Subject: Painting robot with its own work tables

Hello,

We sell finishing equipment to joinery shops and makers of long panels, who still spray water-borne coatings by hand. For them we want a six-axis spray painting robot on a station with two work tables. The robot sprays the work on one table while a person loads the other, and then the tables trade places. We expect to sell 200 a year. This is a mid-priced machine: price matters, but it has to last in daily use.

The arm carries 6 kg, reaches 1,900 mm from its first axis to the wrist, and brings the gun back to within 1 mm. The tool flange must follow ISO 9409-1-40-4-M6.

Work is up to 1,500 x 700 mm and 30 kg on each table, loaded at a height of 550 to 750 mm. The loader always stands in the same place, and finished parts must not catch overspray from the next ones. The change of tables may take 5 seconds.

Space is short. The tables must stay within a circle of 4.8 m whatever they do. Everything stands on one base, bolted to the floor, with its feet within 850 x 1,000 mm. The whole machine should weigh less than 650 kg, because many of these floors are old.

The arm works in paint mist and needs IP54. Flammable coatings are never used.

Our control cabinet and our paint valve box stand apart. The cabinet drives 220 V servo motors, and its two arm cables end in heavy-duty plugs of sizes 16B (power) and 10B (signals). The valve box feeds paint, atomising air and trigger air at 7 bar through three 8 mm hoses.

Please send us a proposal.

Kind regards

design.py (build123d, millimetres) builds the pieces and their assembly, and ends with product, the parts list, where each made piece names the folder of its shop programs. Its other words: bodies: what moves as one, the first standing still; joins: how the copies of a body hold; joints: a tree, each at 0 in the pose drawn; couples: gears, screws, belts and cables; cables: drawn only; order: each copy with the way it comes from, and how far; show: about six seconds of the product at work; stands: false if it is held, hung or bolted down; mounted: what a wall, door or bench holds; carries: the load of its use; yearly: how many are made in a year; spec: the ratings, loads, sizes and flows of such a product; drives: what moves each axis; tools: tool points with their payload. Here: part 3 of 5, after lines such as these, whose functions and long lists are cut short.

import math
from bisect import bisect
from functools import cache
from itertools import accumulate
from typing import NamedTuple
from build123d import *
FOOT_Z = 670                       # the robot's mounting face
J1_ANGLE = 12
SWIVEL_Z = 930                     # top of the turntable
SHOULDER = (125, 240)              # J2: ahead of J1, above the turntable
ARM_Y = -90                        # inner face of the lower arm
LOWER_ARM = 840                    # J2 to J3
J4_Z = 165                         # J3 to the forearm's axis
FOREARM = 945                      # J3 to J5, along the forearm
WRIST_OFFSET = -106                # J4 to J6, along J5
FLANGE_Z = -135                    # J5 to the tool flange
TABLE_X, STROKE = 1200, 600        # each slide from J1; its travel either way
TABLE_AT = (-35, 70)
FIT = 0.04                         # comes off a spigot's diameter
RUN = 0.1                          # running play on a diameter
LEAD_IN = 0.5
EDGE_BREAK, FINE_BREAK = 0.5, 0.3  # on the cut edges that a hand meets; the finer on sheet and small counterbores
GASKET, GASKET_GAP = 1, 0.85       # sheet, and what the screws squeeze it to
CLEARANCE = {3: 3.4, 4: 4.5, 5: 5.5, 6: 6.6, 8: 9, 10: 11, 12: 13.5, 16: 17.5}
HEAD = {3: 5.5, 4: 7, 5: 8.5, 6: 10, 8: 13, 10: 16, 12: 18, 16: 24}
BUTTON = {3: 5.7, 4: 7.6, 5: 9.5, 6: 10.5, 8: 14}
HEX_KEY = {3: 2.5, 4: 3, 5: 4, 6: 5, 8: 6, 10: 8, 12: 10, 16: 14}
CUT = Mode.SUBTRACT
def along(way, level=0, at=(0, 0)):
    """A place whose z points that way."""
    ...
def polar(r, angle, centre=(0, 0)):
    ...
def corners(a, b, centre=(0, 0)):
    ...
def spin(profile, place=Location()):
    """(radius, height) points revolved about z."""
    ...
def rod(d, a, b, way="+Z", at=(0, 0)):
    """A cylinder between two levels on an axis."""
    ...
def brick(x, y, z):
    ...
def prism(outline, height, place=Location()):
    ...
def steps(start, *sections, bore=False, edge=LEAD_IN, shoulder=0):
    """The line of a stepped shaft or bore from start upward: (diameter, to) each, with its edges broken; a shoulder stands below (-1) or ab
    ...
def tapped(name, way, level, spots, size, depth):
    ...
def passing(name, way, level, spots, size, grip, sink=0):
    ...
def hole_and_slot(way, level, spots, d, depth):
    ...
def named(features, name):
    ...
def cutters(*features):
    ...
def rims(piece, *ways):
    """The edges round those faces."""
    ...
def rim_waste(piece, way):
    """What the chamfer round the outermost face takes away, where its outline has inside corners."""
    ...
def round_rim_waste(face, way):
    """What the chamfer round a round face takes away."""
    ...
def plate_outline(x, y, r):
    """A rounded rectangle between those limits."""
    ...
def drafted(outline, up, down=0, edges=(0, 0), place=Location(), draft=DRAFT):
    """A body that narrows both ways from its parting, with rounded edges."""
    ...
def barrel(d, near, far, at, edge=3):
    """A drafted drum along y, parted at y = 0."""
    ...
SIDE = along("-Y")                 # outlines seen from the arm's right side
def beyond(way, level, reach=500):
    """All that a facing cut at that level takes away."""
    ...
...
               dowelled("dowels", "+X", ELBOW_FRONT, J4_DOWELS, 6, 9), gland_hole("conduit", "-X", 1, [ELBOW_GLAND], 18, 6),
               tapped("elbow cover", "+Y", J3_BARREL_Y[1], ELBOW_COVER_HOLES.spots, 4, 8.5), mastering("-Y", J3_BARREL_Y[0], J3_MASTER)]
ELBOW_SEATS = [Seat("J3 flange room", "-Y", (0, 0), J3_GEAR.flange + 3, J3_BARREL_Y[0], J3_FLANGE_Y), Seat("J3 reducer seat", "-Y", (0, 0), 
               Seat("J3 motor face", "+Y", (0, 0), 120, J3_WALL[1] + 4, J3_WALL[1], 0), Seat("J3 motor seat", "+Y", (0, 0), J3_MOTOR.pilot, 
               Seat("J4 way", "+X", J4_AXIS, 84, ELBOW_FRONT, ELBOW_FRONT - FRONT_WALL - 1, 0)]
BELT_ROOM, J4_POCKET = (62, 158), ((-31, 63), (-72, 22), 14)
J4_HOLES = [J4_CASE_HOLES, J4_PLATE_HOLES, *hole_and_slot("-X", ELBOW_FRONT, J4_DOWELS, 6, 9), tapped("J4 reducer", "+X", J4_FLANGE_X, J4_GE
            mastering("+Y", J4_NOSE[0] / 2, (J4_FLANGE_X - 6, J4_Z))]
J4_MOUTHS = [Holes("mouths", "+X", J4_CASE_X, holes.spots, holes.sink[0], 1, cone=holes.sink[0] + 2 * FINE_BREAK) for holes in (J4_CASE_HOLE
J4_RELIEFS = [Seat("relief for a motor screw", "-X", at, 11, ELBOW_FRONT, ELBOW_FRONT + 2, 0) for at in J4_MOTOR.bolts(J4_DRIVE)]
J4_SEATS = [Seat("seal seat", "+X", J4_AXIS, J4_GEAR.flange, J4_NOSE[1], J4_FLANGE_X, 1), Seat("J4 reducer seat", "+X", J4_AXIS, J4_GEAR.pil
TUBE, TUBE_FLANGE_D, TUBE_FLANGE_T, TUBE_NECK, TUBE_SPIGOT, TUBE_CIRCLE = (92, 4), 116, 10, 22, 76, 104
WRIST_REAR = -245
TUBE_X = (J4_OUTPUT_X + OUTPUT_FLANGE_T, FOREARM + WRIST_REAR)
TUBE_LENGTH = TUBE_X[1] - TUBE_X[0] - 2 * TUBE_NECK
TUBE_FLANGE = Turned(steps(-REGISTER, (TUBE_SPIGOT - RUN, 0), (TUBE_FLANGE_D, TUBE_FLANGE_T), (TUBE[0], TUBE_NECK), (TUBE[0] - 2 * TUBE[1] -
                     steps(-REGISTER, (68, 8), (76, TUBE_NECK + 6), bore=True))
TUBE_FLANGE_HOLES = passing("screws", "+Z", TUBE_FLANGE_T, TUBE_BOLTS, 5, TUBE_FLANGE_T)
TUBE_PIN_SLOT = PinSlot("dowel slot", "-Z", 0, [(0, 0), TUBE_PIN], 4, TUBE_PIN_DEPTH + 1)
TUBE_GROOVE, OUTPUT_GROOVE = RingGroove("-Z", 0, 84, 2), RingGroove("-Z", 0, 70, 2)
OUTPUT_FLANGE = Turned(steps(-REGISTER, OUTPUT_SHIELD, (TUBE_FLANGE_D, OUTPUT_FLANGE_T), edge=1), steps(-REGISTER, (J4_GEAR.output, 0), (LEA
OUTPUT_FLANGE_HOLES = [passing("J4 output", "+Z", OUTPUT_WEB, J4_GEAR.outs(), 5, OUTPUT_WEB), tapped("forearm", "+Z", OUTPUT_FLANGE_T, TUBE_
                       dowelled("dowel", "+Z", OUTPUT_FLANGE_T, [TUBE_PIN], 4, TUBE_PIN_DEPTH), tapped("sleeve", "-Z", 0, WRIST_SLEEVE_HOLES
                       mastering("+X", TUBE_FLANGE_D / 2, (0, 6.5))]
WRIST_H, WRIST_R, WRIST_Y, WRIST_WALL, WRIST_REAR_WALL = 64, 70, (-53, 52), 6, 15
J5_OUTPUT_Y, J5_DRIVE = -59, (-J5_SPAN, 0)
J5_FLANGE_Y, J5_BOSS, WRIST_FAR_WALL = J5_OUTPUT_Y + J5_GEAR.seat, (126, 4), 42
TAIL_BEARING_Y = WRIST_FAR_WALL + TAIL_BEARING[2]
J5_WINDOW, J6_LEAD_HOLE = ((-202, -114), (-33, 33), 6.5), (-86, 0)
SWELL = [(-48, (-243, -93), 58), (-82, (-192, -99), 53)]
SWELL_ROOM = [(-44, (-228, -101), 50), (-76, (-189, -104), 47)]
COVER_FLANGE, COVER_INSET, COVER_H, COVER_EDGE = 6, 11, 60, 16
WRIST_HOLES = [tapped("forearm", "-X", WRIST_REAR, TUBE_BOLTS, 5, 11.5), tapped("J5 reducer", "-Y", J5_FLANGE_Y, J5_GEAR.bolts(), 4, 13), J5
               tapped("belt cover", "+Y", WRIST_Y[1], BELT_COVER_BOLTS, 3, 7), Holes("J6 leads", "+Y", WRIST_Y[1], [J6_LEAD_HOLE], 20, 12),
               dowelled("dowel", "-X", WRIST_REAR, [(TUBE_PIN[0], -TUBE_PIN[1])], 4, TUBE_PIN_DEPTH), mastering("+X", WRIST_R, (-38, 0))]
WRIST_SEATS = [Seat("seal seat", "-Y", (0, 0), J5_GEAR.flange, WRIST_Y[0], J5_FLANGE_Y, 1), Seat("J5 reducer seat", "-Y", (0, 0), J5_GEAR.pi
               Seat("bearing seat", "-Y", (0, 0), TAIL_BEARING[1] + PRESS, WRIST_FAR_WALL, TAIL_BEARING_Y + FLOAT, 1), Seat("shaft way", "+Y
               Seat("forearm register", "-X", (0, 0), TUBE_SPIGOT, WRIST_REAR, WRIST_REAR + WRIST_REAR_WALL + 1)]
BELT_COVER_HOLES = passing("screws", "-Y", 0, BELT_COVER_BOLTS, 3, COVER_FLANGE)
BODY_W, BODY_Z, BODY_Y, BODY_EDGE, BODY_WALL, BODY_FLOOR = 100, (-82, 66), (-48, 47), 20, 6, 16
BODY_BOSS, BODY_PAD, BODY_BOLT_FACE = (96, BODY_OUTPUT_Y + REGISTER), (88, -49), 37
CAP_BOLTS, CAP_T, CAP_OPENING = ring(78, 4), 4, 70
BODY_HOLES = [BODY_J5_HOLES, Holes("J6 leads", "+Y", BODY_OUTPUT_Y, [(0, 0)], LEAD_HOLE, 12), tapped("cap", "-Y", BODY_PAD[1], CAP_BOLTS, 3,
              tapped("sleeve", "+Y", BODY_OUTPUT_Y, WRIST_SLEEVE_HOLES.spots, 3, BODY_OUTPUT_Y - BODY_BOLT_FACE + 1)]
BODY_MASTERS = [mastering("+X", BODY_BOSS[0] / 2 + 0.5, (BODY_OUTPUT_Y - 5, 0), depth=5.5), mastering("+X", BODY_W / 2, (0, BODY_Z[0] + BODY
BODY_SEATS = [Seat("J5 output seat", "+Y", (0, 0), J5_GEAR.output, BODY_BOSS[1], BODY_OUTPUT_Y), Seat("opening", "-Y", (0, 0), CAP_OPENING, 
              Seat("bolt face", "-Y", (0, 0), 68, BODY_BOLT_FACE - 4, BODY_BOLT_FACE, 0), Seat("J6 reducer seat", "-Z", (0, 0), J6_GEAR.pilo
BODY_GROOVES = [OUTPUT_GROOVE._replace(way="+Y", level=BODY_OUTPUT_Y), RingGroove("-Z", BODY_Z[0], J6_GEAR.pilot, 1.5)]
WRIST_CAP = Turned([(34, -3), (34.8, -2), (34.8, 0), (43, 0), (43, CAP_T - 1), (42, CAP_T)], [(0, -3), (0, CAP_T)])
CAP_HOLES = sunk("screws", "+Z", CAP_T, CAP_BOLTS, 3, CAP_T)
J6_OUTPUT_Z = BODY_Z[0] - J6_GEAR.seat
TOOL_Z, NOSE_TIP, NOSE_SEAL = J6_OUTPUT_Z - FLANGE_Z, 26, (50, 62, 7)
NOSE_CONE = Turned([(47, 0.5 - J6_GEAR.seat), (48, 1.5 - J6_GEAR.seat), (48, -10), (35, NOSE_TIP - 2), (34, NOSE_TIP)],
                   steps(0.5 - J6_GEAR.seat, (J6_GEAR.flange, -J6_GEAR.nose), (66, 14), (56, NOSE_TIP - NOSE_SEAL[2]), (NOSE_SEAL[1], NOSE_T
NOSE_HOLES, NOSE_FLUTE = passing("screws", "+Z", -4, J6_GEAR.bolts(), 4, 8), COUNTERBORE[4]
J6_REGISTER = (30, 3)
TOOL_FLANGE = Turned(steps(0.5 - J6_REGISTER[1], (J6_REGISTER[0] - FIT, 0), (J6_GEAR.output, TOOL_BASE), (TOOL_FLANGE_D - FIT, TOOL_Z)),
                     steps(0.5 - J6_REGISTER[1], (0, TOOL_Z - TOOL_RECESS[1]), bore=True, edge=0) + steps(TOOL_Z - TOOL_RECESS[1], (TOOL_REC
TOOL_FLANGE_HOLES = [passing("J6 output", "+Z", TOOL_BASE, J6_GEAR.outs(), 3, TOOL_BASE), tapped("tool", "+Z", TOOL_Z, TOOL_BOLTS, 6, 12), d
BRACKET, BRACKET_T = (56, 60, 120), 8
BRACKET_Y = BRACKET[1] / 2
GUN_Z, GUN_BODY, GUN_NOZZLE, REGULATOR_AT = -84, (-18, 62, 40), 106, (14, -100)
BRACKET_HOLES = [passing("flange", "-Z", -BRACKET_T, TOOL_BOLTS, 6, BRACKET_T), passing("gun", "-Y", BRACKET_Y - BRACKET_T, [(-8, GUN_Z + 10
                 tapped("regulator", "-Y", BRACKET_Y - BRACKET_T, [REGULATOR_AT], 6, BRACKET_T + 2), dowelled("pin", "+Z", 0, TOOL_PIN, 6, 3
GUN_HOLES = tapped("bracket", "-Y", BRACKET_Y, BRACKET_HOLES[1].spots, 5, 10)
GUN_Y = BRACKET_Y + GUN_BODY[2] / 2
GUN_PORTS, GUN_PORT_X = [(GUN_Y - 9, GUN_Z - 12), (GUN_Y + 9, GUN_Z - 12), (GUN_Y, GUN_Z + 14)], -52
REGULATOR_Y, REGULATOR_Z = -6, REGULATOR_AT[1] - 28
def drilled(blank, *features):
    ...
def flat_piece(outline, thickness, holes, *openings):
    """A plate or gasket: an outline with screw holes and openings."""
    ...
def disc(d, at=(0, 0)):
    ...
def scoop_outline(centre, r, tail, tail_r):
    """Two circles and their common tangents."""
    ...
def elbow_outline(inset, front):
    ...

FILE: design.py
@cache
def elbow_skin():
    r, past = J4_BARREL / 2, ELBOW_FRONT + 30
    with BuildPart() as elbow:
        add(drafted(elbow_outline(0, past), -ELBOW_Y[0], ELBOW_Y[1], (10, 10), SIDE))
        add(barrel(J3_BARREL, J3_BARREL_Y[0] - 3, J3_BARREL_Y[1] + 3, (0, 0)))
        add(spin([(0, -4), (r - 10, -2), (r - 3, 1), (r, 8), (r, past - 1), (0, past - 1)], along("+X", 0, J4_AXIS)))
        add(J3_STOP.lugs((0, 0)))
        add(drafted(plate_outline((J4_EARS_X, past - 2), J4_EARS[1], 13), -J4_EARS[0][0], J4_EARS[0][1], (10, 10), SIDE))
        add(drafted(plate_outline(*ELBOW_COVER), 0, 22, place=along("-Y", J3_BARREL_Y[1] - 19)))
    return elbow.part


@cache
def elbow_room():
    front = ELBOW_FRONT - FRONT_WALL
    with BuildPart() as room:
        add(drafted(elbow_outline(ELBOW_WALL, front), -ELBOW_Y[0] - ELBOW_WALL, ELBOW_Y[1] - ELBOW_WALL, (4, 4), SIDE))
        add(rod(J4_BARREL - 2 * ELBOW_WALL, 12, front - 0.5, "+X", J4_AXIS))
        add(rod(J3_MOUTH + 2, J3_WALL[1] - 1, ELBOW_Y[1] - 20, "+Y"))
        add([rod(J3_BARREL - 12, J3_BARREL_Y[0], J3_WALL[1] - 2, "+Y"), rod(112, J3_BARREL_Y[0], J3_WALL[1] + 3, "+Y"), rod(J3_BARREL - 8, J3_BARREL_Y[1] - 16, J3_BARREL_Y[1], "+Y")], mode=CUT)
        add(rod(J3_MOUTH, ELBOW_Y[1] - 21, J3_BARREL_Y[1] + 30, "+Y"))
        add(rod(70, front - 2, ELBOW_FRONT + 40, "+X", J4_AXIS))
    return room.part

def elbow_faced():
    return elbow_skin().cut(beyond("+X", ELBOW_FRONT), beyond("-Y", J3_BARREL_Y[0]), beyond("+Y", J3_BARREL_Y[1]))


def barrel_faces(elbow):
    return [elbow.faces().sort_by_distance((0, y, 0))[0] for y in J3_BARREL_Y]


def make_elbow():
    with BuildPart() as elbow:
        add(elbow_faced())
        add([rim_waste(elbow.part, "+X"), *map(round_rim_waste, barrel_faces(elbow), ("-Y", "+Y"))], mode=CUT)
        add(elbow_room(), mode=CUT)
        add([Solid.extrude(plate_outline(*J4_WINDOW).moved(along("+X", J4_WINDOW_X)), (ELBOW_FRONT + 1 - J4_WINDOW_X, 0, 0)),
             prism(plate_outline(*ELBOW_OPENING), J3_BARREL_Y[1] - ELBOW_Y[1] + ELBOW_WALL + 3, along("-Y", J3_BARREL_Y[1]))], mode=CUT)
        add(cutters(*ELBOW_SEATS, *ELBOW_HOLES, J3_MOTOR_GROOVE), mode=CUT)
    return elbow.part


def make_elbow_cover():
    return flat_piece(plate_outline(*ELBOW_COVER), ELBOW_COVER_T, ELBOW_COVER_HOLES)


def make_elbow_gasket():
    return flat_piece(plate_outline(*ELBOW_COVER), GASKET, ELBOW_COVER_HOLES, plate_outline(*ELBOW_OPENING))


@cache
def j4_housing_skin():
    parting = along("+X", ELBOW_FRONT - 3)
    with BuildPart() as housing:
        add([drafted(plate_outline(*outline), J4_CASE_X - ELBOW_FRONT + 3, edges=(6, 0), place=parting) for outline in ((ELBOW_Y, ELBOW_Z, 11), J4_EARS)])
        add(drafted(disc(J4_NOSE[0] + 2, J4_AXIS), J4_NOSE[1] - ELBOW_FRONT + 6, edges=(6, 0), place=parting))
    return housing.part


@cache
def j4_housing_rooms():
    with BuildSketch() as belt_room:
        SlotCenterPoint(tuple((a + b) / 2 for a, b in zip(J4_DRIVE, J4_AXIS)), J4_AXIS, BELT_ROOM[0])
    return [drafted(outline, BELT_ROOM[1] - ELBOW_FRONT, 20, (2, 0), along("+X", ELBOW_FRONT)) for outline in (belt_room.face(), plate_outline(*J4_POCKET))]


def j4_housing_faced():
    return j4_housing_skin().cut(beyond("-X", ELBOW_FRONT), beyond("+X", J4_NOSE[1]))


def make_j4_housing():
    with BuildPart() as housing:
        add(j4_housing_faced())
        add(rim_waste(housing.part, "-X"), mode=CUT)
        add(j4_housing_rooms(), mode=CUT)
        add(cutters(*J4_SEATS, *J4_RELIEFS, *J4_HOLES), mode=CUT)
        add(cutters(*J4_MOUTHS), mode=CUT)
    return housing.part


def motor_plate_blank(pilot=J4_MOTOR.pilot):
    with BuildPart() as plate:
        with BuildSketch():
            add(plate_outline(*MOTOR_PLATE))
            Circle(pilot / 2, mode=CUT)
            with Locations(*((way * SLOT_X, y) for way in (-1, 1) for y in SLOT_ROWS)):
                SlotOverall(*SLOT, rotation=90, mode=CUT)
        extrude(amount=MOTOR_PLATE_T)
    return plate.part


def make_motor_plate():
    return drilled(motor_plate_blank(), MOTOR_PLATE_SEAT, MOTOR_PLATE_HOLES)


def nut_bar_blank():
    with BuildPart() as bar:
        with BuildSketch():
            add(plate_outline(*NUT_BAR))
        extrude(amount=NUT_BAR_T)
    return bar.part


def make_nut_bar():
    return drilled(nut_bar_blank(), NUT_BAR_HOLES)


@cache
def pulley_outline():
    with BuildSketch() as outline:
        Circle(PULLEY_D / 2)
        with PolarLocations(GROOVE_R, PULLEY_TEETH):
            Circle(GROOVE / 2, mode=CUT)
        fillet([v for v in outline.vertices() if abs(math.hypot(v.X, v.Y) - PULLEY_D / 2) < 0.01], GROOVE_TIP)
    return outline.face()


def toothed(blank, bottom):
    with BuildPart() as pulley:
        add(blank.solid())
        with BuildSketch(Plane.XY.offset(bottom)):
            Circle(PULLEY_FLANGE / 2 + 1)
            add(pulley_outline(), mode=CUT)
        extrude(amount=PULLEY_W, mode=CUT)
    return pulley.part


def make_motor_pulley():
    return drilled(toothed(MOTOR_PULLEY, TEETH_FROM).cut(keyway(J4_MOTOR.shaft, 0, J4_MOTOR.reach)), PULLEY_SET_SCREW)


def make_driven_pulley():
    return drilled(toothed(DRIVEN_PULLEY, PULLEY_HUB), PULLEY_HOLES)


def make_pulley_disc():
    return flat_piece(disc(PULLEY_FLANGE), DISC_T, PULLEY_HOLES, disc(J4_GEAR.hollow))


def make_wrist_sleeve():
    return drilled(WRIST_SLEEVE.solid(), WRIST_SLEEVE_HOLES)


# ---- Forearm and wrist
def make_j4_output_flange():
    return drilled(OUTPUT_FLANGE.solid(), OUTPUT_GROOVE, *OUTPUT_FLANGE_HOLES)


def make_tube_flange():
    return drilled(TUBE_FLANGE.solid(), TUBE_GROOVE, TUBE_FLANGE_HOLES, TUBE_PIN_SLOT)


def make_forearm_tube():
    with BuildPart() as tube:
        with BuildSketch():
            Circle(TUBE[0] / 2)
            Circle(TUBE[0] / 2 - TUBE[1], mode=CUT)
        extrude(amount=TUBE_LENGTH)
    return tube.part


@cache
def wrist_outline(inset, rear, corner):
    """The wrist housing from the side: it widens a little from the forearm to the round end."""
    slope = math.degrees(math.asin((WRIST_R - WRIST_H) / -WRIST_REAR))
    top = polar(WRIST_R - inset, 90 + slope)
    back = top[1] + (rear - top[0]) * math.tan(math.radians(slope))
    with BuildSketch() as outline:
        with BuildLine():
            Polyline(top, (rear, back), (rear, -back), (top[0], -top[1]))
            ThreePointArc(top, (WRIST_R - inset, 0), (top[0], -top[1]))
        make_face()
        fillet(outline.vertices().group_by(Axis.X)[0], corner)
    return outline.face()


def swelling(rows, corner, edge):
    body = Solid.make_loft([plate_outline(x, (-half, half), corner).moved(along("-Y", y)).outer_wire() for y, x, half in rows], ruled=True)
    return body.fillet(edge, body.faces().sort_by(Axis.Y)[0].edges())


@cache
def wrist_skin():
    with BuildPart() as wrist:
        add(drafted(wrist_outline(0, WRIST_REAR - 25, 12), -WRIST_Y[0] - 0.5, WRIST_Y[1] + 3, (8, 0), SIDE))
        add(drafted(disc(J5_BOSS[0]), 23, place=along("-Y", WRIST_Y[0] + 20), draft=3))
        add(swelling(SWELL, 14, 5))
    return wrist.part


@cache
def wrist_room():
    with BuildPart() as room:
        add(drafted(wrist_outline(WRIST_WALL + 3, WRIST_REAR + WRIST_REAR_WALL, 8), -WRIST_Y[0] - WRIST_WALL - 0.5, WRIST_FAR_WALL, (4, 4), SIDE))
        add(swelling(SWELL_ROOM, 10, 3))
        add(rod(J5_BOSS[0], WRIST_Y[0], J5_BOSS[1], "+Y"), mode=CUT)
        add(rod(J5_GEAR.pilot - 8, WRIST_Y[0] - 30, J5_BOSS[1] + 1, "+Y"))
        add(rod(TUBE_SPIGOT - 10, WRIST_REAR - 40, WRIST_REAR + WRIST_REAR_WALL + 1, "+X"))
    return room.part


def wrist_faced():
    return wrist_skin().cut(beyond("-X", WRIST_REAR), beyond("+Y", WRIST_Y[1]))


def make_wrist_housing():
    with BuildPart() as wrist:
        add(wrist_faced())
        chamfer(rims(wrist, "+Y", "-X"), EDGE_BREAK)
        add(wrist_room(), mode=CUT)
        add([rod(J5_BOSS[0] + 4, WRIST_Y[0], WRIST_Y[0] - 4, "+Y"),
             Solid.extrude(plate_outline(*J5_WINDOW).moved(along("-Y", WRIST_Y[1] + 1)), (0, WRIST_FAR_WALL - WRIST_Y[1] - 2, 0))], mode=CUT)
        add(cutters(*WRIST_SEATS, *WRIST_HOLES), mode=CUT)
    return wrist.part


def belt_cover_skin():
    flange = drafted(wrist_outline(1.5, WRIST_REAR + 2, 8), 0, COVER_FLANGE + 3, (0, 2), along("-Y", -3))
    return flange.fuse(drafted(wrist_outline(COVER_INSET + 1, WRIST_REAR + 12, 24), 0, COVER_H, (0, COVER_EDGE), SIDE, 2))


def belt_cover_opening():
    return wrist_outline(COVER_INSET + 5, WRIST_REAR + 16, 20)


def belt_cover_room():
    return drafted(belt_cover_opening(), 20, COVER_H - 4, (0, COVER_EDGE - 4), SIDE, 2)


def make_belt_cover():
    with BuildPart() as cover:
        add(belt_cover_skin())
        add([belt_cover_room(), beyond("-Y", 0), *BELT_COVER_HOLES.solids()], mode=CUT)
    return cover.part


def make_belt_cover_gasket():
    return flat_piece(wrist_outline(1.5, WRIST_REAR + 2, 8), GASKET, BELT_COVER_HOLES, belt_cover_opening())


@cache
def body_skin():
    with BuildPart() as body:
        add(drafted(plate_outline((-BODY_W / 2, BODY_W / 2), (BODY_Z[0] - 32, BODY_Z[1]), BODY_EDGE + 2), -BODY_Y[0], BODY_Y[1], (BODY_EDGE, BODY_EDGE - 8), SIDE))
        add(drafted(disc(BODY_BOSS[0]), 33, place=along("+Y", BODY_BOSS[1] - 30)))
        add(drafted(disc(BODY_PAD[0] + 2), 33, place=along("-Y", BODY_PAD[1] + 30)))
    return body.part


@cache
def body_room():
    half = BODY_W / 2 - BODY_WALL
    with BuildPart() as room:
        add(drafted(plate_outline((-half, half), (BODY_Z[0] + BODY_FLOOR, BODY_Z[1] - BODY_WALL), 16), -BODY_Y[0] - BODY_WALL - 3, BODY_BOLT_FACE - 3, (13, 5), SIDE))
        add(rod(CAP_OPENING - 6, BODY_PAD[1] - 28, -20, "+Y"))
        add(rod(J6_GEAR.pilot - 8, BODY_Z[0] - 40, BODY_Z[0] + BODY_FLOOR + 1))
    return room.part


def body_faced():
    return body_skin().cut(beyond("-Z", BODY_Z[0]), beyond("-Y", BODY_PAD[1]), beyond("+Y", BODY_BOSS[1]))


def make_wrist_body():
    with BuildPart() as body:
        add(body_faced())
        chamfer(rims(body, "-Z", "-Y"), EDGE_BREAK)
        add(body_room(), mode=CUT)
        add(cutters(*BODY_SEATS, *BODY_GROOVES, *BODY_HOLES, *BODY_MASTERS), mode=CUT)
    return body.part


def make_wrist_cap():
    return drilled(WRIST_CAP.solid(), CAP_HOLES)


def make_cap_gasket():
    return flat_piece(disc(BODY_PAD[0] - 2), GASKET, CAP_HOLES, disc(CAP_OPENING))


def make_nose_cone():
    with BuildPart() as cone:
        add(NOSE_CONE.solid())
        with BuildSketch(Plane.XY.offset(NOSE_HOLES.level)):
            with PolarLocations(J6_GEAR.flange_bolts[0] / 2 + NOSE_FLUTE, len(NOSE_HOLES.spots), 45):
                SlotCenterToCenter(2 * NOSE_FLUTE, NOSE_FLUTE)
        extrude(amount=NOSE_TIP - NOSE_HOLES.level, mode=CUT)
        add(NOSE_HOLES.solids(), mode=CUT)
    return cone.part


def make_tool_flange():
    return drilled(TOOL_FLANGE.solid(), *TOOL_FLANGE_HOLES)


def make_gun_bracket():
    width, top, leg = BRACKET
    with BuildPart() as bracket:
        with BuildSketch(Plane.YZ):
            Polygon((BRACKET_Y, 0), (BRACKET_Y - top, 0), (BRACKET_Y - top, -BRACKET_T), (BRACKET_Y - BRACKET_T, -BRACKET_T), (BRACKET_Y - BRACKET_T, -leg), (BRACKET_Y, -leg), align=None)
        extrude(amount=width / 2, both=True)
        add(cutters(*BRACKET_HOLES), mode=CUT)
    return bracket.part


# ---- Bought parts
def hexagon(across, a, b):
    return Solid.extrude(Face(Wire.make_polygon([(*polar(across / math.sqrt(3), 60 * k), a) for k in range(6)])), (0, 0, b - a))


def solid_of(adds, cuts=()):
    with BuildPart() as piece:
        add(list(adds))
        if cuts:
            add(list(cuts), mode=CUT)
    return piece.part


@cache
def make_screw(standard):
    kind, sizes = standard.split()
    d, length = map(int, sizes.lstrip("M").split("x"))
    if kind == "ISO2338":
        return solid_of([spin([(0, 0), *steps(0, (d, length)), (0, length)])])
    r, tip, top = d / 2, [(0, -length), (0.4 * d, -length), (d / 2, 0.12 * d - length)], {"ISO4762": d, "ISO7380": 0.55 * d}.get(kind, 0)
    rim = (BUTTON if kind == "ISO7380" else HEAD)[d] / 2
    head = {"ISO4762": [(r, 0), (rim, 0), (rim, 0.9 * d), (rim - 0.1 * d, d)], "ISO7380": [(r, 0), (rim, 0), (rim, 0.08 * d), (0.9 * rim, 0.22 * d), (0.4 * d, top)],
            "ISO10642": [(r, -0.62 * d), (1.12 * d, 0)], "ISO4026": [(r, 0)]}[kind]
    return solid_of([spin([*tip, *head, (0, top)])], [hexagon(HEX_KEY[d] if kind == "ISO4762" else 0.55 * d, top - 0.45 * d, top + 1)])


def rotor_line(motor, play):
    journal, drum = (motor.shaft + 4 + play) / 2, motor.frame * 0.275 + 5 * play
    front, back, end = -0.12 * motor.length + play, -0.52 * motor.length - play, -0.72 * motor.length - play
    return [(0, end), (journal, end), (journal, back), (drum, back), (drum, front), (journal, front), (journal, SHAFT_SHOULDER), (0, SHAFT_SHOULDER)]


@cache
def make_motor(motor):
    side, neck, cap = motor.frame, motor.circle - HEAD[motor.screw] - 2, -0.8 * motor.length
    with BuildPart() as case:
        with BuildSketch():
            RectangleRounded(side, side, side / 12)
        extrude(amount=-motor.plate)
        with BuildSketch():
            Rectangle(side - 1, side - 1)
            Rectangle(neck, neck, rotation=45, mode=Mode.INTERSECT)
        extrude(amount=cap)
        add([spin([(0, 0), *steps(0, (motor.pilot - FIT, PILOT_H), shoulder=-1), (0, PILOT_H)]),
             spin([(0, -motor.length), (0.36 * side, -motor.length), (0.4 * side, 0.04 * side - motor.length), (0.4 * side, cap), (0, cap)])])
        add([rod(TAIL_SOCKET[0] if motor.tail_sockets() else side / 6 + 2, 0, motor.socket(k).X, "+X", tuple(motor.socket(k))[1:]) for k in (-1, 1)])
        add([spin(rotor_line(motor, RUN)), *passing("flange", "+Z", 0, motor.bolts(), motor.screw, motor.plate).solids()], mode=CUT)
    return case.part


def shaft_end(d, start, end):
    """A keyed shaft, from 19 mm up with a tapped centre."""
    return solid_of([spin([(0, start), *steps(start, (d - FIT / 2, end), shoulder=-1), (0, end)]), keyway(d, start + 2, end - 2, FIT)], end_hole(d, end).solids() if d >= 19 else ())


def end_hole(d, end):
    return tapped("end screw", "+Z", end, [(0, 0)], 6 if d < 25 else 8, 16)


@cache
def make_rotor(motor):
    return solid_of([spin(rotor_line(motor, 0)), shaft_end(motor.shaft, SHAFT_SHOULDER, motor.reach)])


def output_line(gear, play):
    """The outside of a reducer's output member, from its back to its face."""
    core, back = min(gear.output, gear.pilot - 16) / 2 + play / 2, 14 - gear.length - play / 2
    collar = (-gear.nose - 7 - play / 2, -gear.nose - 3 + play / 2)
    face = (gear.output - FIT + play) / 2
    return [(core, back), (core, collar[0]), (core + 2.5, collar[0]), (core + 2.5, collar[1]), (core, collar[1]), (core, 0.5 - gear.nose), (face, 0.5 - gear.nose), (face, -LEAD_IN), (face - LEAD_IN, 0)]


def input_line(gear, play):
    r, collar = (gear.input - FIT + play) / 2, (10 - gear.length - play / 2, 13 - gear.length + play / 2)
    return [(r - LEAD_IN, -gear.tail - play), (r, LEAD_IN - gear.tail), (r, collar[0]), (r + 3, collar[0]), (r + 3, collar[1]), (r, collar[1]), (r, -10)]


@cache
def make_reducer_case(gear):
    flange, pilot, length = (gear.flange - FIT) / 2, (gear.pilot - FIT) / 2, gear.length
    front = [(pilot, -12), (pilot, -gear.nose)] if gear is J1_GEAR else []
    groove = [(pilot, -gear.seat - 8), (pilot - 2.5, -gear.seat - 8), (pilot - 2.5, -gear.seat - 12), (pilot, -gear.seat - 12)] if "cycloidal" in gear.label else []
    outside = [(0, -12 if front else -gear.nose), *front, (flange - LEAD_IN, -gear.nose), (flange, -gear.nose - LEAD_IN), (flange, LEAD_IN - gear.seat), (flange - LEAD_IN, -gear.seat), (pilot, -gear.seat),
               *groove, (pilot, 1 - length), (pilot - 1, -length), (0, -length)]
    output, drive = output_line(gear, RUN), input_line(gear, RUN)
    cuts = [spin([(0, output[0][1]), *output, (0, 0)]), spin([(0, drive[0][1]), *drive, (0, -10)]), *passing("flange", "+Z", -gear.nose, gear.bolts(), gear.flange_bolts[2], gear.seat - gear.nose - 1)._replace(depth=gear.seat - gear.nose).solids()]
    if gear is J6_GEAR:
        cuts += [rod(J6_MOTOR.pilot, -length, PILOT_H + 1 - length), *J6_MOTOR_HOLES.solids()]
    return solid_of([spin(outside)], cuts)


@cache
def make_reducer_output(gear):
    line = output_line(gear, 0)
    cuts = [rod(gear.input + 1, line[0][1], -9), *gear.output_holes().solids()]
    if gear in (J4_GEAR, J5_GEAR):  # the hollow shaft's end lies open in the output, where an anvil can back it
        cuts += [rod(gear.input + 1, -10, 0), rod(SLEEVE_FLANGE[0], -SLEEVE_FLANGE[1], 0)]
    if gear.pin:
        cuts += gear.pin_hole().solids()
    if gear is J1_GEAR:
        cuts += [rod(gear.hollow, -10, 0), rod(DRAIN_D, line[0][1], 0, at=(DRAIN_AT[0], -DRAIN_AT[1]))]
    if gear is J6_GEAR:
        cuts.append(rod(J6_REGISTER[0], -J6_REGISTER[1], 0))
    return solid_of([spin([(0, line[0][1]), *line, (0, 0)])], cuts)


def keyed_bore(motor, mouth):
    return [rod(motor.shaft, mouth, mouth + motor.reach), keyway(motor.shaft, mouth, mouth + motor.reach)]


@cache
def make_reducer_input(gear, motor=None):
    line = input_line(gear, 0)
    cuts = keyed_bore(motor._replace(reach=motor.reach - PILOT_H), -gear.tail) if motor else [rod(gear.hollow, -gear.tail, 0), *gear.input_holes().solids()]
    journal = rod(TAIL_BEARING[0] + PRESS / 2, J5_OUTPUT_Y - TAIL_BEARING_Y, J5_OUTPUT_Y - WRIST_FAR_WALL)
    return solid_of([spin([(0, -gear.tail), *line, (0, -10)]), *[journal] * (gear is J5_GEAR)], cuts)


def make_o_ring(bore, cord):
    return solid_of([Solid.make_torus((bore + cord) / 2, cord / 2)])


def make_lip_seal(shaft, d, width):
    r, outer = shaft / 2 - 0.15, d / 2 + 0.05
    return solid_of([spin([(r + 1.5, width), (outer, width), (outer, 0), (outer - 1.5, 0), (outer - 1.5, width - 2), (r + 2.5, width - 2), (r + 2, 1), (r, 1.5), (r, 2.5)])])


def make_washer(bore, d, thickness):
    return solid_of([rod(d, 0, thickness)], [rod(bore, 0, thickness)])


def make_bearing_ring(outer):
    bore, d, width = TAIL_BEARING
    race = lambda play: [((bore + d) / 4 - 1 + play, 0), ((bore + d) / 4 - 1 + play, 2 - play), ((bore + d) / 4 + play, 2 - play), ((bore + d) / 4 + play, width - 2 + play),
                         ((bore + d) / 4 - 1 + play, width - 2 + play), ((bore + d) / 4 - 1 + play, width)]
    return solid_of([spin([(d / 2, 0), *race(0.03), (d / 2, width)] if outer else [(bore / 2, 0), *race(0), (bore / 2, width)])])


def make_belt(span):
    with BuildPart() as belt:
        with BuildSketch():
            with Locations((span / 2, 0)):
                SlotCenterToCenter(span, PULLEY_D + 2 * BELT[1])
                SlotCenterToCenter(span, PULLEY_D, mode=CUT)
        extrude(amount=BELT[0])
    return belt.part


def make_slewing_ring(outer):
    race = lambda play: [(RING_RACE / 2 + play, SEAT_Z - BEAM_Z), (RING_RACE / 2 + play, -33 - play), (RING_RACE / 2 + 6 + play, -27), (RING_RACE / 2 + play, -21 + play), (RING_RACE / 2 + play, -10)]
    if not outer:
        return solid_of([spin([(RING_BORE / 2, SEAT_Z - BEAM_Z), *race(-FIT / 2), (RING_BORE / 2, -10)])], cutters(RING_INNER_HOLES, RING_NIPPLE_HOLE))
    bore = spin([(0, SEAT_Z - BEAM_Z), *race(RUN / 2)[:-1], ((RING_RACE + RUN) / 2, 0), (0, 0)])
    return solid_of([RING_GEAR.solid().rotate(Axis.Z, 180 / RING_GEAR.teeth), rod(RING_TOP, RING_GEAR.top, 0)], [bore, *cutters(RING_OUTER_HOLES, RING_DOWELS)])


def gearbox_members(play):
    """The planet carrier with its journal, and the sun shaft."""
    return [spin([(0, z0 - play), (r1 + play, z0 - play), (r1 + play, z1 - play), (r2 + play, z1 - play), (r2 + play, z2 + play), (r3 + play, z2 + play), (r3 + play, z3), (0, z3)])
            for z0, r1, z1, r2, z2, r3, z3 in ((-90, 40, -85, 48, -30, 25, GEARBOX_SHOULDER), (PILOT_H + 2 - GEARBOX[1], 17, -120, 22, -110, 17, -90.5 + 10 * play))]


def make_gearbox_case():
    (frame, length, flange), (pilot, pilot_h) = GEARBOX, GEARBOX_PILOT
    square = lambda side, z, height: prism(plate_outline((-side / 2, side / 2), (-side / 2, side / 2), 12), height, Pos(0, 0, z))
    body = spin([(0, -length), *steps(-length, (BEAM_MOTOR.frame, 24 - length), (pilot, 0), (pilot - FIT, pilot_h), edge=1), (0, pilot_h)])
    return solid_of([body, square(frame, -flange, flange), square(BEAM_MOTOR.frame + 2, -length, 26)],
                    [*gearbox_members(RUN / 2), rod(BEAM_MOTOR.pilot, -length, PILOT_H + 2 - length), *cutters(GEARBOX_HOLES, GEARBOX_MOTOR_HOLES)])


def make_gearbox_output():
    return solid_of([gearbox_members(0)[0], shaft_end(GEARBOX_SHAFT, GEARBOX_SHOULDER, BEAM_PINION_GEAR.top - PROUD)])


def make_gearbox_input():
    return solid_of([gearbox_members(0)[1]], keyed_bore(BEAM_MOTOR, 1 - GEARBOX[1]))


def slide_rails(play, y):
    """The two profile rails of a slide."""
    return [brick((x - a - play, x + a + play), y, (z0 - play, z1 + play)) for x in (-48, 48) for a, z0, z1 in ((7, 20, 28), (10, 28, 36))]


def make_slide_body():
    (width, length, height), (neck, neck_length, neck_height), inside = SLIDE, SLIDE_NECK, STROKE + OVERTRAVEL + SLIDE_BUFFER[1] + CARRIAGE[1] / 2
    end, axis = (-length / 2, length / 2), (0, SLIDE_AXIS)
    buffers = [rod(SLIDE_BUFFER[0], way * (inside - SLIDE_BUFFER[1]), way * inside, "+Y", (x, SLIDE_AXIS + 8)) for way in (-1, 1) for x in (-28, 28)]
    return solid_of([brick((-width / 2, width / 2), end, (0, height)).cut(brick((6 - width / 2, width / 2 - 6), (-inside, inside), (20, height - 2)),
                                                                        *(brick(x, (-inside, inside), (height - 16, height)) for x in ((-width, -62), (62, width)))),
                     prism(plate_outline((-neck / 2, neck / 2), (-neck_height / 2, neck_height / 2), 3), neck_length, along("+Y", SLIDE_MOTOR_Y, axis)), *slide_rails(0, (-inside, inside)),
                     *buffers, rod(10, 0, SLIDE_AXIS - 20, at=SWITCH_SOCKET)],
                    [spin(slide_screw_line(RUN / 2), along("+Y", 0, axis)), rod(SLIDE_MOTOR.pilot, SLIDE_MOTOR_Y, SLIDE_MOTOR_Y + PILOT_H + 2, "+Y", axis),
                     *cutters(*SLIDE_HOLES, *hole_and_slot("-Z", 0, SLIDE_DOWELS, 8, PIN_DEPTH + 1))])


def slide_screw_line(play):
    start, end = SLIDE_MOTOR_Y + PILOT_H + 2 - play, SLIDE[1] / 2 - 30 + play
    return [(0, start), (16 + play, start), (16 + play, start + 60 + play), (SCREW_D / 2 + play, start + 60 + play), (SCREW_D / 2 + play, end), (0, end)]


def make_slide_screw():
    return solid_of([spin(slide_screw_line(0))], keyed_bore(SLIDE_MOTOR, SLIDE_MOTOR_Y + 1))


def make_slide_carriage():
    (width, length, top), height = CARRIAGE, SLIDE[2]
    y = (-length / 2, length / 2)
    return solid_of([brick((-64, 64), y, (24, height - 5)), brick((-width / 2, width / 2), y, (height - 14, height - 5)), *(brick(x, y, (height - 14, top)) for x in ((-width / 2, -65), (65, width / 2))),
                     brick((-width / 2, width / 2), y, (top - 12, top))], [*slide_rails(RUN / 2, (-length, length)), rod(SCREW_D + RUN, -length, length, "+Y", (0, SLIDE_AXIS)), *CARRIAGE_HOLES.solids()])

def make_hinge(moving):
    """A weld-on hinge: the pin's half lies on the leg, the socket's half on the door."""
    if moving:
        return solid_of([rod(HINGE_D, 0, HINGE_H), brick((-30, 0), (-DOOR_FACE - 3, -DOOR_FACE), (0, HINGE_H))], [rod(6 + RUN, 0, HINGE_H - 3)])
    leg = -PEDESTAL[0] / 2 - HINGE[0]
    return solid_of([rod(HINGE_D, -HINGE_H, 0), rod(6, 0, HINGE_H - 5), brick((leg - 4, leg), (-28, 0), (-HINGE_H, 0))])


LATCH_HOLES = tapped("screws", "-Z", 0, [(0, -LATCH_SCREWS), (0, LATCH_SCREWS)], 4, 5.6)


def cam_shaft(play):
    return [rod(10 + play, -CAM_DEPTH, play - 4, at=CAM_AT), rod(13 + play, -12 - play, play - 9, at=CAM_AT)]


def make_latch_cam():
    """It hangs down while the door is open, and a quarter turn of the handle swings it behind the keeper."""
    x, y = CAM_AT
    return solid_of([*cam_shaft(0), prism(plate_outline((x - 7, x + 7), (y - 7, y + CAM_REACH), 5), 3, Pos(0, 0, -CAM_DEPTH - 3))])


def make_latch():
    w, h = (size / 2 for size in LATCH)
    return solid_of([drafted(plate_outline((-w, w), (-h, h), 6), 9, edges=(2, 0)), brick((1 - LATCH_CUT[0] / 2, LATCH_CUT[0] / 2 - 1), (1 - LATCH_CUT[1] / 2, LATCH_CUT[1] / 2 - 1), (-16, 0))],
                    [brick((-9, 9), (-26, 12), (7, 10)), rod(14, 8, 10, at=(0, 24)), *cam_shaft(RUN), *LATCH_HOLES.solids()])


def make_panel_socket():
    return solid_of([rod(26, 0, 3), rod(23, 3, 16), rod(SOCKET_D, -12, 0)], [rod(18, 6, 16), brick((8, 10.5), (-1, 1), (6, 16))])


def make_hose_union():
    return solid_of([hexagon(19, 0, 6), rod(UNION_D, -16, 14)], [rod(6, -16, 14)])


def make_nut(d, across, height):
    return solid_of([hexagon(across, 0, height)], [rod(d, 0, height)])


def make_hose_bush():
    return solid_of([spin([(13.5, -22), (14.5, -24), (16, -24), (16, 0), (19, 0), (19, 4), (15.5, 4), (13.5, 1)])])


LUG_BARREL = (-8.5, 0, 14)


def make_earth_lug():
    x, y, top = LUG_BARREL
    return solid_of([rod(12, 0, 1), brick((x, 0), (-2.5, 2.5), (0, 1)), rod(5, 0, top, at=(x, y))], [rod(6.4, 0, 1)])


def gland_nipple():
    return [hexagon(GLAND_D, 0, GLAND_HEX), rod(32, -GLAND_THREAD, 0)]


def make_gland(outer, inner):
    """It grips a conduit or a cable of the outer size; the inner is the way through its nipple."""
    r = GLAND_D / 2
    return solid_of([*gland_nipple(), spin([(0, GLAND_HEX), (r, GLAND_HEX), (r, GLAND_H - 4), (r - 2, GLAND_H), (0, GLAND_H)])], [rod(inner, -GLAND_THREAD, GLAND_HEX), rod(outer + 1, GLAND_HEX, GLAND_H)])


PORT_CUFF = Pos(0, PORT_BEND, GLAND_HEX + PORT_BEND) * Rot(-90, 0, 0)


def make_conduit_bend():
    bore, cuff = ARM_CONDUIT_D - 3, GLAND_H - GLAND_HEX
    bend = Solid.revolve(disc(32).cut(disc(bore)).moved(Pos(0, 0, GLAND_HEX)), 90, Axis((0, PORT_BEND, GLAND_HEX), (-1, 0, 0)))
    return solid_of([solid_of(gland_nipple(), [rod(bore, -GLAND_THREAD, GLAND_HEX)]), bend, make_washer(ARM_CONDUIT_D + 1, GLAND_D, cuff).moved(PORT_CUFF)])


def make_clip(d, tab, play=0.5):
    r = d / 2 + play
    return solid_of([rod(2 * r + 3, -7, 7, "+X", (0, r + 1.5)), brick((-7, 7), (0, tab + 7), (0, 2))], [rod(2 * r, -8, 8, "+X", (0, r + 1.5)), rod(CLEARANCE[5], 0, 2, at=(0, tab))])


def make_grease_nipple():
    return solid_of([rod(6, -5.5, 0), hexagon(7, 0, 3.5), spin([(0, 3.5), (2.4, 3.5), (2.4, 6), (3.2, 7.5), (3.2, 8.5), (2, 10.5), (0, 10.5)])], [rod(2, -5.5, 9)])


def make_hatch_plug():
    r = HATCH_D / 2
    return solid_of([spin([(0, 2), (r + 4, 2), (r + 4, 0), (r + 0.3, 0), (r + 0.3, -10), (r - 1, -12), (r - 3, -12), (r - 3, 0), (0, 0)])])


def make_motor_plug():
    return solid_of([brick((-10, 10), (-8, 8), (0, MOTOR_PLUG_H)), brick((-3, 3), (-11, -8), (10, 28))])


def make_inline_plug(d, length):
    return solid_of([spin([(0, 0), *steps(0, (d - 3, 14), (d, length - 14), (d - 3, length), edge=0.5), (0, length)])])


def make_angle_plug():
    """Its coupling nut goes on the socket's thread, and its lead leaves along the motor."""
    (d, top), (height, reach) = ANGLE_PLUG, PLUG_OUTLET
    return solid_of([spin([(0, -TAIL_SOCKET[1]), *steps(-TAIL_SOCKET[1], (d, 2), (d - 5, top), edge=1), (0, top)]), rod(14, 0, reach, "+Y", (0, height))], [rod(TAIL_SOCKET[0], -TAIL_SOCKET[1], 0)])


def make_sensor():
    return solid_of([rod(12, *SENSOR_Z)])


def connector_shell(connector, inset, a, b):
    x, y = CONNECTOR_W / 2 - 1 - inset, connector.length / 2 - 11 - inset
    return prism(plate_outline((-x, x), (-y, y), 5 - inset), b - a, Pos(0, 0, a))


def make_connector(connector):
    w, h, cut = CONNECTOR_W / 2, connector.length / 2, connector.cut / 2 - 0.5
    flange = prism(plate_outline((-w, w), (-h, h), 4), CONNECTOR_T)
    insert = prism(plate_outline((0.5 - CONNECTOR_CUT / 2, CONNECTOR_CUT / 2 - 0.5), (-cut, cut), 3), -INSERT_DEPTH)
    return solid_of([flange, connector_shell(connector, 0, CONNECTOR_T, CONNECTOR_H), insert, rod(5, -w - 4, w + 4, "+X", (0, 18))],
                    [connector_shell(connector, 3, 14, CONNECTOR_H).cut(brick((w - 7, w), (8, 12), (0, 40))), *(rod(CLEARANCE[4], 0, CONNECTOR_T, at=at) for at in connector.bolts())])


def make_hood(connector):
    """The cable's half, with its gland, its keyed insert and the lever that draws it onto the housing's pins."""
    w, top, gland = CONNECTOR_W / 2, HOOD_H - 18, connector.cable + 10
    shell = connector_shell(connector, 0, CONNECTOR_H, top)
    lever = [rod(8, -w - 2, w + 2, "+X", (0, 44)), *(brick(x, (-8, 8), (13, 50)) for x in ((-w - 2, -w), (w, w + 2)))]
    return solid_of([shell.fillet(4, shell.faces().sort_by(Axis.Z)[-1].edges()), connector_shell(connector, 3.2, 14, CONNECTOR_H), *lever, hexagon(gland, top, top + 6), rod(gland - 2, top, HOOD_H)],
                    [brick((w - 7.2, w - 1), (7.8, 12.2), (0, CONNECTOR_H)), *(brick(x, (-2.5, 2.5), (0, 20.5)) for x in ((-w - 3, -w), (w, w + 3))), rod(connector.cable + 1, top, HOOD_H)])


def make_board_post():
    return solid_of([hexagon(5.5, 0, STANDOFF), rod(3, -5, 0)], [rod(3, 4, STANDOFF)])


def make_collar(size, bore):
    return solid_of([spin([*steps(0, size, edge=1), (bore / 2, size[1]), (bore / 2, 0)])])


def make_buffer(size):
    return solid_of([spin([(0, 0), *steps(0, size, edge=1), (0, size[1])]), rod(BUFFER_STUD[0], -BUFFER_STUD[1], 0)])


def make_hose_clip():
    """A lined band over the three hoses, with its screw's tab at the origin."""
    with BuildPart() as clip:
        with BuildSketch(Plane.XZ):
            with Locations((HOSE_TAB, HOSE_D / 2 + 2)):
                SlotCenterToCenter(2 * HOSE_SIDE, HOSE_D + 4)
                SlotCenterToCenter(2 * HOSE_SIDE, HOSE_D, mode=CUT)
        extrude(amount=7, both=True)
        add(brick((-7, HOSE_TAB), (-7, 7), (0, 2)))
        add(rod(CLEARANCE[5], 0, 2), mode=CUT)
    return clip.part


MOTOR_PLUG_H = 38


def hose_height(d):
    """The middle of the hoses that lie on a tube."""
    return (d + HOSE_D + 1) / 2


def make_cable_tie(d, width):
    """Round a tube and the three hoses that lie on its +y side."""
    hoses = (0, hose_height(d) - 9)
    with BuildPart() as tie:
        with BuildSketch():
            add(scoop_outline((0, 0), d / 2 + 1.5, hoses, 18.5))
            add(scoop_outline((0, 0), d / 2, hoses, 17), mode=CUT)
            with Locations(polar(d / 2 + 3.5, 200)):
                Rectangle(6, 8, rotation=200)
        extrude(amount=width / 2, both=True)
    return tie.part


def make_spray_gun():
    (back, front, side), axis = GUN_BODY, (GUN_Y, GUN_Z)
    body = brick((back, front), (BRACKET_Y, BRACKET_Y + side), (GUN_Z - side / 2, GUN_Z + side / 2))
    cap = [(0, front), (12, front), (12, front + 6), (17, front + 6), (17, front + 24), (11, front + 30), (3, front + 31), (1.5, GUN_NOZZLE - 8), (0, GUN_NOZZLE - 8)]
    horns = [brick((front + 26, GUN_NOZZLE), (GUN_Y + y - 2.5, GUN_Y + y + 2.5), (GUN_Z - 4, GUN_Z + 4)) for y in (-10, 10)]
    unions = [solid for at in GUN_PORTS for solid in (hexagon(14, 0, 10).moved(along("-X", back - 12, at)), rod(11, GUN_PORT_X, back + 1, "+X", at))]
    knobs = [rod(12, GUN_Z + side / 2 - 1, GUN_Z + side / 2 + 9, at=(x, GUN_Y)) for x in (30, 48)]
    return solid_of([body.fillet(4, body.edges().filter_by(Axis.X)), spin(cap, along("+X", 0, axis)), *horns, *unions, *knobs], GUN_HOLES.solids())


def make_paint_regulator():
    (x, z), face = REGULATOR_AT, BRACKET_Y - BRACKET_T
    axis = (x + 10, REGULATOR_Z)
    body = [(0, -14), (14, -14), (14, -2), (23, -2), (23, 10), (18, 16), (9, 18), (9, 30), (0, 30)]
    return solid_of([brick((x - 9, x + 20), (face - 4, face), (REGULATOR_Z, z + 8)), rod(24, REGULATOR_Y, face - 2, "+Y", axis), spin(body, along("-Y", REGULATOR_Y + 4, axis)),
                     rod(10, x - 20, x + 10, "+X", (REGULATOR_Y + 12, REGULATOR_Z)), rod(10, REGULATOR_Z - 26, REGULATOR_Z, at=(axis[0], REGULATOR_Y + 12))],
                    [rod(CLEARANCE[6], face - 5, face, "+Y", REGULATOR_AT)])


# ---- Where everything stands
BEAM, BASE = Pos(0, 0, BEAM_Z), Pos(0, 0, FOOT_Z)
SWIVEL = Rot(0, 0, J1_ANGLE) * Pos(0, 0, SWIVEL_Z)
LOWER = SWIVEL * Pos(SHOULDER[0], ARM_Y, SHOULDER[1])
ELBOW = SWIVEL * Pos(SHOULDER[0], 0, SHOULDER[1] + LOWER_ARM)
WRIST = ELBOW * Pos(FOREARM, 0, J4_Z)
HAND = WRIST * Pos(0, WRIST_OFFSET, 0)
TOOL = HAND * Pos(0, 0, FLANGE_Z)
WORLD, HALF_TURN, SIDES = Location(), Rot(0, 0, 180), ("right", "left")

LEG_AT = ((PEDESTAL[0] - LEG) / 2, (PEDESTAL[1] - LEG) / 2)
FEET = [Pos(x, y) * Rot(0, 0, turn) for (x, y), turn in zip(corners(LEG_AT[0] + FOOT_OUT, LEG_AT[1] + FOOT_OUT), (180, 90, 270, 0))]
LEGS = [Pos(x, y, FOOT_T + LEG_LENGTH / 2) * Rot(0, 90, 0) for x, y in corners(*LEG_AT)]
SHORT_RAILS = [Rot(0, 0, turn) * Pos(0, LEG_AT[1], z) for turn in (180, 0) for z in RAIL_Z]
LONG_RAILS = [Rot(0, 0, turn) * Pos(0, LEG_AT[0], z) for turn in (-90, 90) for z in RAIL_Z]
FRONT_PANEL, SIDE_PANEL, REAR_PANEL = (Rot(0, 0, 90 * k) * along("-Y", -LEG_AT[1 - k % 2] - RAIL / 2, (0, PANEL_Z)) for k in range(3))
HINGES = [Pos(*HINGE, DOOR_Z + z) for z in HINGE_Z]
DOOR_AT = along("-Y", HINGE[1] - DOOR_FACE, (HINGE[0] - DOOR_START - DOOR[0] / 2, DOOR_Z)) * HALF_TURN
LATCH_PLACE = DOOR_AT * Pos(LATCH_AT, 0)
KEEPER_AT = Pos(HINGE[0] - DOOR_FACE + DOOR_LIP + KEEPER_PLAY + KEEPER[0] / 2, (BAY[1] - KEEPER[1]) / 2, DOOR_Z - CAM_AT[1])
TOP, COLUMN_AT, MOUNT = Pos(0, 0, PEDESTAL[2] - TOP_T), Pos(0, 0, SEAT_Z), BASE * Pos(0, 0, -MOUNT_T)
GEARBOX_AT = TOP * Pos(*BEAM_DRIVE)
HALVES = [BEAM, BEAM * HALF_TURN]
SLIDES = [half * Pos(TABLE_X, 0, SLIDE_Z) for half in HALVES]
CARRIAGES = [slide * Pos(0, y) for slide, y in zip(SLIDES, TABLE_AT)]
SLIDE_COVERS = [slide * Pos(0, SLIDE_COVER_Y, SLIDE_COVER_TOP) for slide in SLIDES]
PLATE = BASE * along("-X", REAR_BOX_X - GASKET_GAP) * HALF_TURN
BOARDS = [PLATE * Pos(*BOARD_AT, -STANDOFF) * Rot(0, 180, 0), TOP * along("-Z", -STANDOFF, STATION_BOARD) * Rot(0, 0, 90)]
CONNECTOR_PLACES = {kind: [PLATE * Pos(*at, PLATE_T), REAR_PANEL * Pos(*inlet, PANEL_T)] for kind, at, inlet in zip(CONNECTORS, PLATE_CONNECTORS, INLETS)}
LID = SWIVEL * Pos(0, 0, LID_Z + GASKET_GAP)
J2_COVER_AT, J3_COVER_AT = SWIVEL * along("+Y", J2_BARREL_Y[1] + GASKET_GAP, SHOULDER), ELBOW * along("+Y", J3_BARREL_Y[1] + GASKET_GAP)
BELT_COVER, CAP = WRIST * Pos(0, WRIST_Y[1] + GASKET_GAP), HAND * along("-Y", BODY_PAD[1] - GASKET_GAP)
ELBOW_COVER_AT = ELBOW * along("-Y", J3_BARREL_Y[1] + GASKET_GAP + ELBOW_COVER_T)
UNDER_COVER = Pos(0, 0, -(GASKET + GASKET_GAP) / 2)
TUBE_ENDS = [ELBOW * along(way, x, J4_AXIS) for way, x in zip(("+X", "-X"), TUBE_X)]
OUTLETS = [holes.places(COLUMN_AT)[0] for holes in COLUMN_OUTLETS]
PORT, ARM_GLAND = named(SWIVEL_HOLES, "conduit").places(SWIVEL)[0], named(ELBOW_HOLES, "conduit").places(ELBOW)[0]
PORT_TIE = PORT * PORT_CUFF * Pos(0, 0, 9) * HALF_TURN
BUFFERS, BEAM_DOG_AT = [at for holes in ARM_BUFFER_HOLES for at in holes.places(LOWER)], BEAM_DOG_HOLE.places(HALVES[1])[0]
STOP_PIN_AT, HOSE_CLIP = STOP_PIN_HOLE.places(BASE)[0], HOSE_CLIP_HOLE.places(BASE)[0]
TRUNK_CLIPS = {kind: at * Rot(0, 0, 90 * way) * Pos(0, -TRUNK_TAB) for kind, at, way in zip(TRUNK_PLUGS, TRUNK_CLIP_HOLES.places(BASE), (1, -1))}
TRUNKS = {kind: Pos((TRUNK_CLIPS[kind] * Pos(0, 0, d / 2 + 1.5)).position - (0, 0, length / 2)) for kind, (d, length) in TRUNK_PLUGS.items()}
STOP_CLEAR = OVERRUN + math.degrees(math.asin((BEAM_DOG_D / 2 + BEAM_BUFFER[1]) / BEAM_STOP[0]))
STOP_POSTS = [Rot(0, 0, BEAM_STOP[1] + 180 + angle) * Pos(STOP_POST_R, 0, PEDESTAL[2]) * Rot(0, 0, turn) * Pos(0, -STOP_POST[0] / 2) for angle, turn in ((-STOP_CLEAR, 0), (BEAM_SWING + STOP_CLEAR, 180))]
BEAM_BUFFERS = [STOP_POST_HOLE.places(post)[0] for post in STOP_POSTS]
GROMMET_RING, HARNESS_CLIP_AT = SWIVEL * Pos(0, 0, GROMMET_GAP), BASE * along("-Z", DECK[0], HARNESS_CLIP) * Rot(0, 0, -90)
EARTHS = [*named(TOP_HOLES, "earth").places(TOP), *named(BASE_HOLES, "earth").places(BASE), *ARM_EARTH.places(LOWER)]
HANGERS = [slide * Pos(0, -SLIDE[1] / 2) for slide in SLIDES]
SLIDE_GLANDS = [HANGER_HOLES[1].places(at)[0] for at in HANGERS]
MOTOR_PLUGS = [slide * Pos(14 * way, SLIDE_MOTOR_Y - SLIDE_MOTOR.sockets, -70) for slide in SLIDES for way in (-1, 1)]

# Each reducer by its output's face, each motor by its flange and the turn of its sockets
REDUCERS = {"J1": (J1_GEAR, SWIVEL * along("-Z", J1_OUTPUT_Z)), "J2": (J2_GEAR, SWIVEL * along("-Y", J2_OUTPUT_Y, SHOULDER)), "J3": (J3_GEAR, ELBOW * along("-Y", J2_OUTPUT_Y)),
            "J4": (J4_GEAR, ELBOW * along("+X", J4_OUTPUT_X, J4_AXIS)), "J5": (J5_GEAR, WRIST * along("-Y", J5_OUTPUT_Y)), "J6": (J6_GEAR, HAND * along("-Z", J6_OUTPUT_Z))}
J1, J2, J3, J4, J5, J6 = (at for _, at in REDUCERS.values())
MOTORS = {"J1": (J1_MOTOR, SWIVEL * along("-Z", 0, J1_DRIVE), -90), "J2": (J2_MOTOR, SWIVEL * along("-Y", J2_WALL[1], SHOULDER), -90), "J3": (J3_MOTOR, ELBOW * along("-Y", J3_WALL[1]), 0),
          "J4": (J4_MOTOR, ELBOW * along("+X", J4_MOTOR_X, J4_DRIVE), 90), "J5": (J5_MOTOR, WRIST * along("+Y", WRIST_Y[1], J5_DRIVE), 180), "J6": (J6_MOTOR, J6 * Pos(0, 0, -J6_GEAR.length), 90),
          "Beam": (BEAM_MOTOR, GEARBOX_AT * Pos(0, 0, -GEARBOX[1]), -90),
          **{side: (SLIDE_MOTOR, slide * along("+Y", SLIDE_MOTOR_Y, (0, SLIDE_AXIS)), 90) for side, slide in zip(SIDES, SLIDES)}}
SHAFTS = {axis: at for axis, (_, at, _) in MOTORS.items()}
CASES = {axis: at * Rot(0, 0, turn) for axis, (_, at, turn) in MOTORS.items()}
J2_SOCKETS = {side: along("+X", J2_MOTOR.socket(side).X, tuple(J2_MOTOR.socket(side))[1:]) for side in (1, -1)}
CENTRE_GEAR_AT = SWIVEL * Pos(0, 0, J1_INPUT_Z)
MOTOR_PLATES, WRIST_SLEEVES = [SHAFTS["J4"], SHAFTS["J5"] * Rot(0, 0, -90)], [at * along("-Z") for at in (J4, J5)]
MOTOR_GROOVES = {"J1": (J1_MOTOR_GROOVE, SWIVEL), "J2": (J2_MOTOR_GROOVE, SWIVEL), "J3": (J3_MOTOR_GROOVE, ELBOW)}
PULLEYS = [at * along("-Z", -gear.tail) for gear, at in (REDUCERS["J4"], REDUCERS["J5"])]
DISC_Z, END_WASHERS = PULLEY_HUB + PULLEY_W, {"J1": (6.4, 24, 2), "Beam": (8.4, 50, 4)}
NUTS = {"Socket": (SOCKET_D, 24, 4), "Union": (UNION_D, 19, 4), "Sensor": (12, 18, 6), "Inlet": (4, 7, 3.2), "Gland": (32, GLAND_D + 3, 6)}
BELT_PLACE = Pos(0, 0, TEETH_FROM + (PULLEY_W - BELT[0]) / 2)


def gear_ring(axis):
    gear, at = REDUCERS[axis]
    return at * Pos(0, 0, -gear.seat - 10) * make_o_ring(gear.pilot - 5, 3)


def motor_ring(axis):
    groove, frame = MOTOR_GROOVES[axis]
    return groove.place(frame) * make_o_ring(groove.bore, groove.cord)


def on(frame, way, level, spots):
    return [frame * along(way, level, at) for at in spots]


def motor_screws(axis):
    motor, at, _ = MOTORS[axis]
    return on(at, "-Z", -motor.plate, motor.bolts())


def reducer_screws(axis):
    gear, at = REDUCERS[axis]
    return on(at, "+Z", -gear.nose, gear.bolts())


# What each set of screws or pins holds: its standard, the body that it moves with, its places
FASTENERS = {
    "front panel": ("ISO7380 M4x8", "frame", panel_holes(BAY[0]).places(FRONT_PANEL)),
    "side panel": ("ISO7380 M4x8", "frame", panel_holes(BAY[1]).places(SIDE_PANEL)),
    "rear panel": ("ISO7380 M4x8", "frame", panel_holes(BAY[0]).places(REAR_PANEL)),
    "latch": ("ISO7380 M4x6", "door", LATCH_HOLES.places(LATCH_PLACE, PANEL_T)),
    "inlets": ("ISO4762 M4x12", "frame", on(REAR_PANEL, "+Z", PANEL_T + CONNECTOR_T, INLET_BOLTS)),
    **{f"{piece} earth": ("ISO7380 M6x10", body, [at * Pos(0, 0, 1)]) for piece, body, at in zip(("pedestal", "base", "arm"), ("frame", "frame", "lower arm"), EARTHS)},
    "gearbox": ("ISO4762 M10x30", "frame", GEARBOX_HOLES.places(GEARBOX_AT)),
    "Beam motor": ("ISO4762 M8x25", "frame", motor_screws("Beam")),
    "beam pinion": ("ISO4762 M8x16", "beam pinion", [GEARBOX_AT * Pos(0, 0, BEAM_PINION_GEAR.top + END_WASHERS["Beam"][2])]),
    "inner ring": ("ISO4762 M10x60", "frame", RING_INNER_HOLES.places(BEAM)),
    "column dowels": ("ISO2338 8x20", "frame", named(TOP_HOLES, "dowels").places(TOP, -PIN_DEPTH)),
    "mount dowels": ("ISO2338 8x20", "frame", named(MOUNT_HOLES, "column dowels").places(MOUNT, -PIN_DEPTH)),
    "ring dowels": ("ISO2338 8x20", "beam", RING_DOWELS.places(BEAM, -PIN_DEPTH)),
    **{f"{side} slide dowels": ("ISO2338 8x20", "beam", BEAM_SLIDE_DOWELS.places(half, -PIN_DEPTH)) for side, half in zip(SIDES, HALVES)},
    "column foot": ("ISO4762 M12x35", "frame", TOP_COLUMN_HOLES.places(TOP)),
    "mounting plate": ("ISO10642 M12x35", "frame", MOUNT_COLUMN_HOLES.places(MOUNT)),
    "beam": ("ISO4762 M12x55", "beam", [at for half in HALVES for at in BEAM_RING_HOLES.places(half)]),
    "beam dog": ("ISO4762 M16x45", "beam", [BEAM_DOG_AT * Pos(0, 0, BEAM_DOG_GRIP)]),
    **{f"{side} flag": ("ISO4762 M8x12", "beam", [BEAM_FLAG_HOLES.places(HALVES[k])[k]]) for k, side in enumerate(SIDES)},
    "slides": ("ISO4762 M8x25", "beam", [at for half in HALVES for at in BEAM_SLIDE_HOLES.places(half)]),
    "clips": ("ISO7380 M5x10", "beam", [at for half in HALVES for at in BEAM_CLIP_HOLE.places(half, 2)]),
    "conduit brackets": ("ISO7380 M5x10", "beam", [at for hanger in HANGERS for at in HANGER_HOLES[0].places(hanger)]),
    **{f"{side} motor": ("ISO4762 M5x16", "beam", motor_screws(side)) for side in SIDES},
    **{f"{side} cover {holes.way}": ("ISO7380 M4x8", "beam", holes.places(cover)) for side, cover in zip(SIDES, SLIDE_COVERS) for holes in SLIDE_COVER_HOLES},
    **{f"{side} table": ("ISO10642 M8x20", f"{side} table", CARRIAGE_HOLES.places(at, TABLE[2])) for side, at in zip(SIDES, CARRIAGES)},
    "base dowels": ("ISO2338 10x20", "frame", named(MOUNT_HOLES, "dowels").places(MOUNT, -9)),
    "base": ("ISO4762 M12x35", "frame", BASE_FOOT_HOLES.places(BASE)),
    "deck plugs": ("ISO7380 M8x10", "frame", HOLDING_HOLES.places(BASE)),
    "drain plug": ("ISO4026 M12x12", "frame", named(DRAIN, "drain plug").places(BASE, -2)),
    "harness clip": ("ISO7380 M5x10", "frame", named(BASE_HOLES, "clip").places(BASE, 2)),
    "trunk clips": ("ISO7380 M5x10", "frame", TRUNK_CLIP_HOLES.places(BASE, 2)),
    "hose clip": ("ISO7380 M5x10", "frame", HOSE_CLIP_HOLE.places(BASE, 2)),
    "connector plate": ("ISO4762 M4x12", "frame", PLATE_HOLES.places(PLATE)),
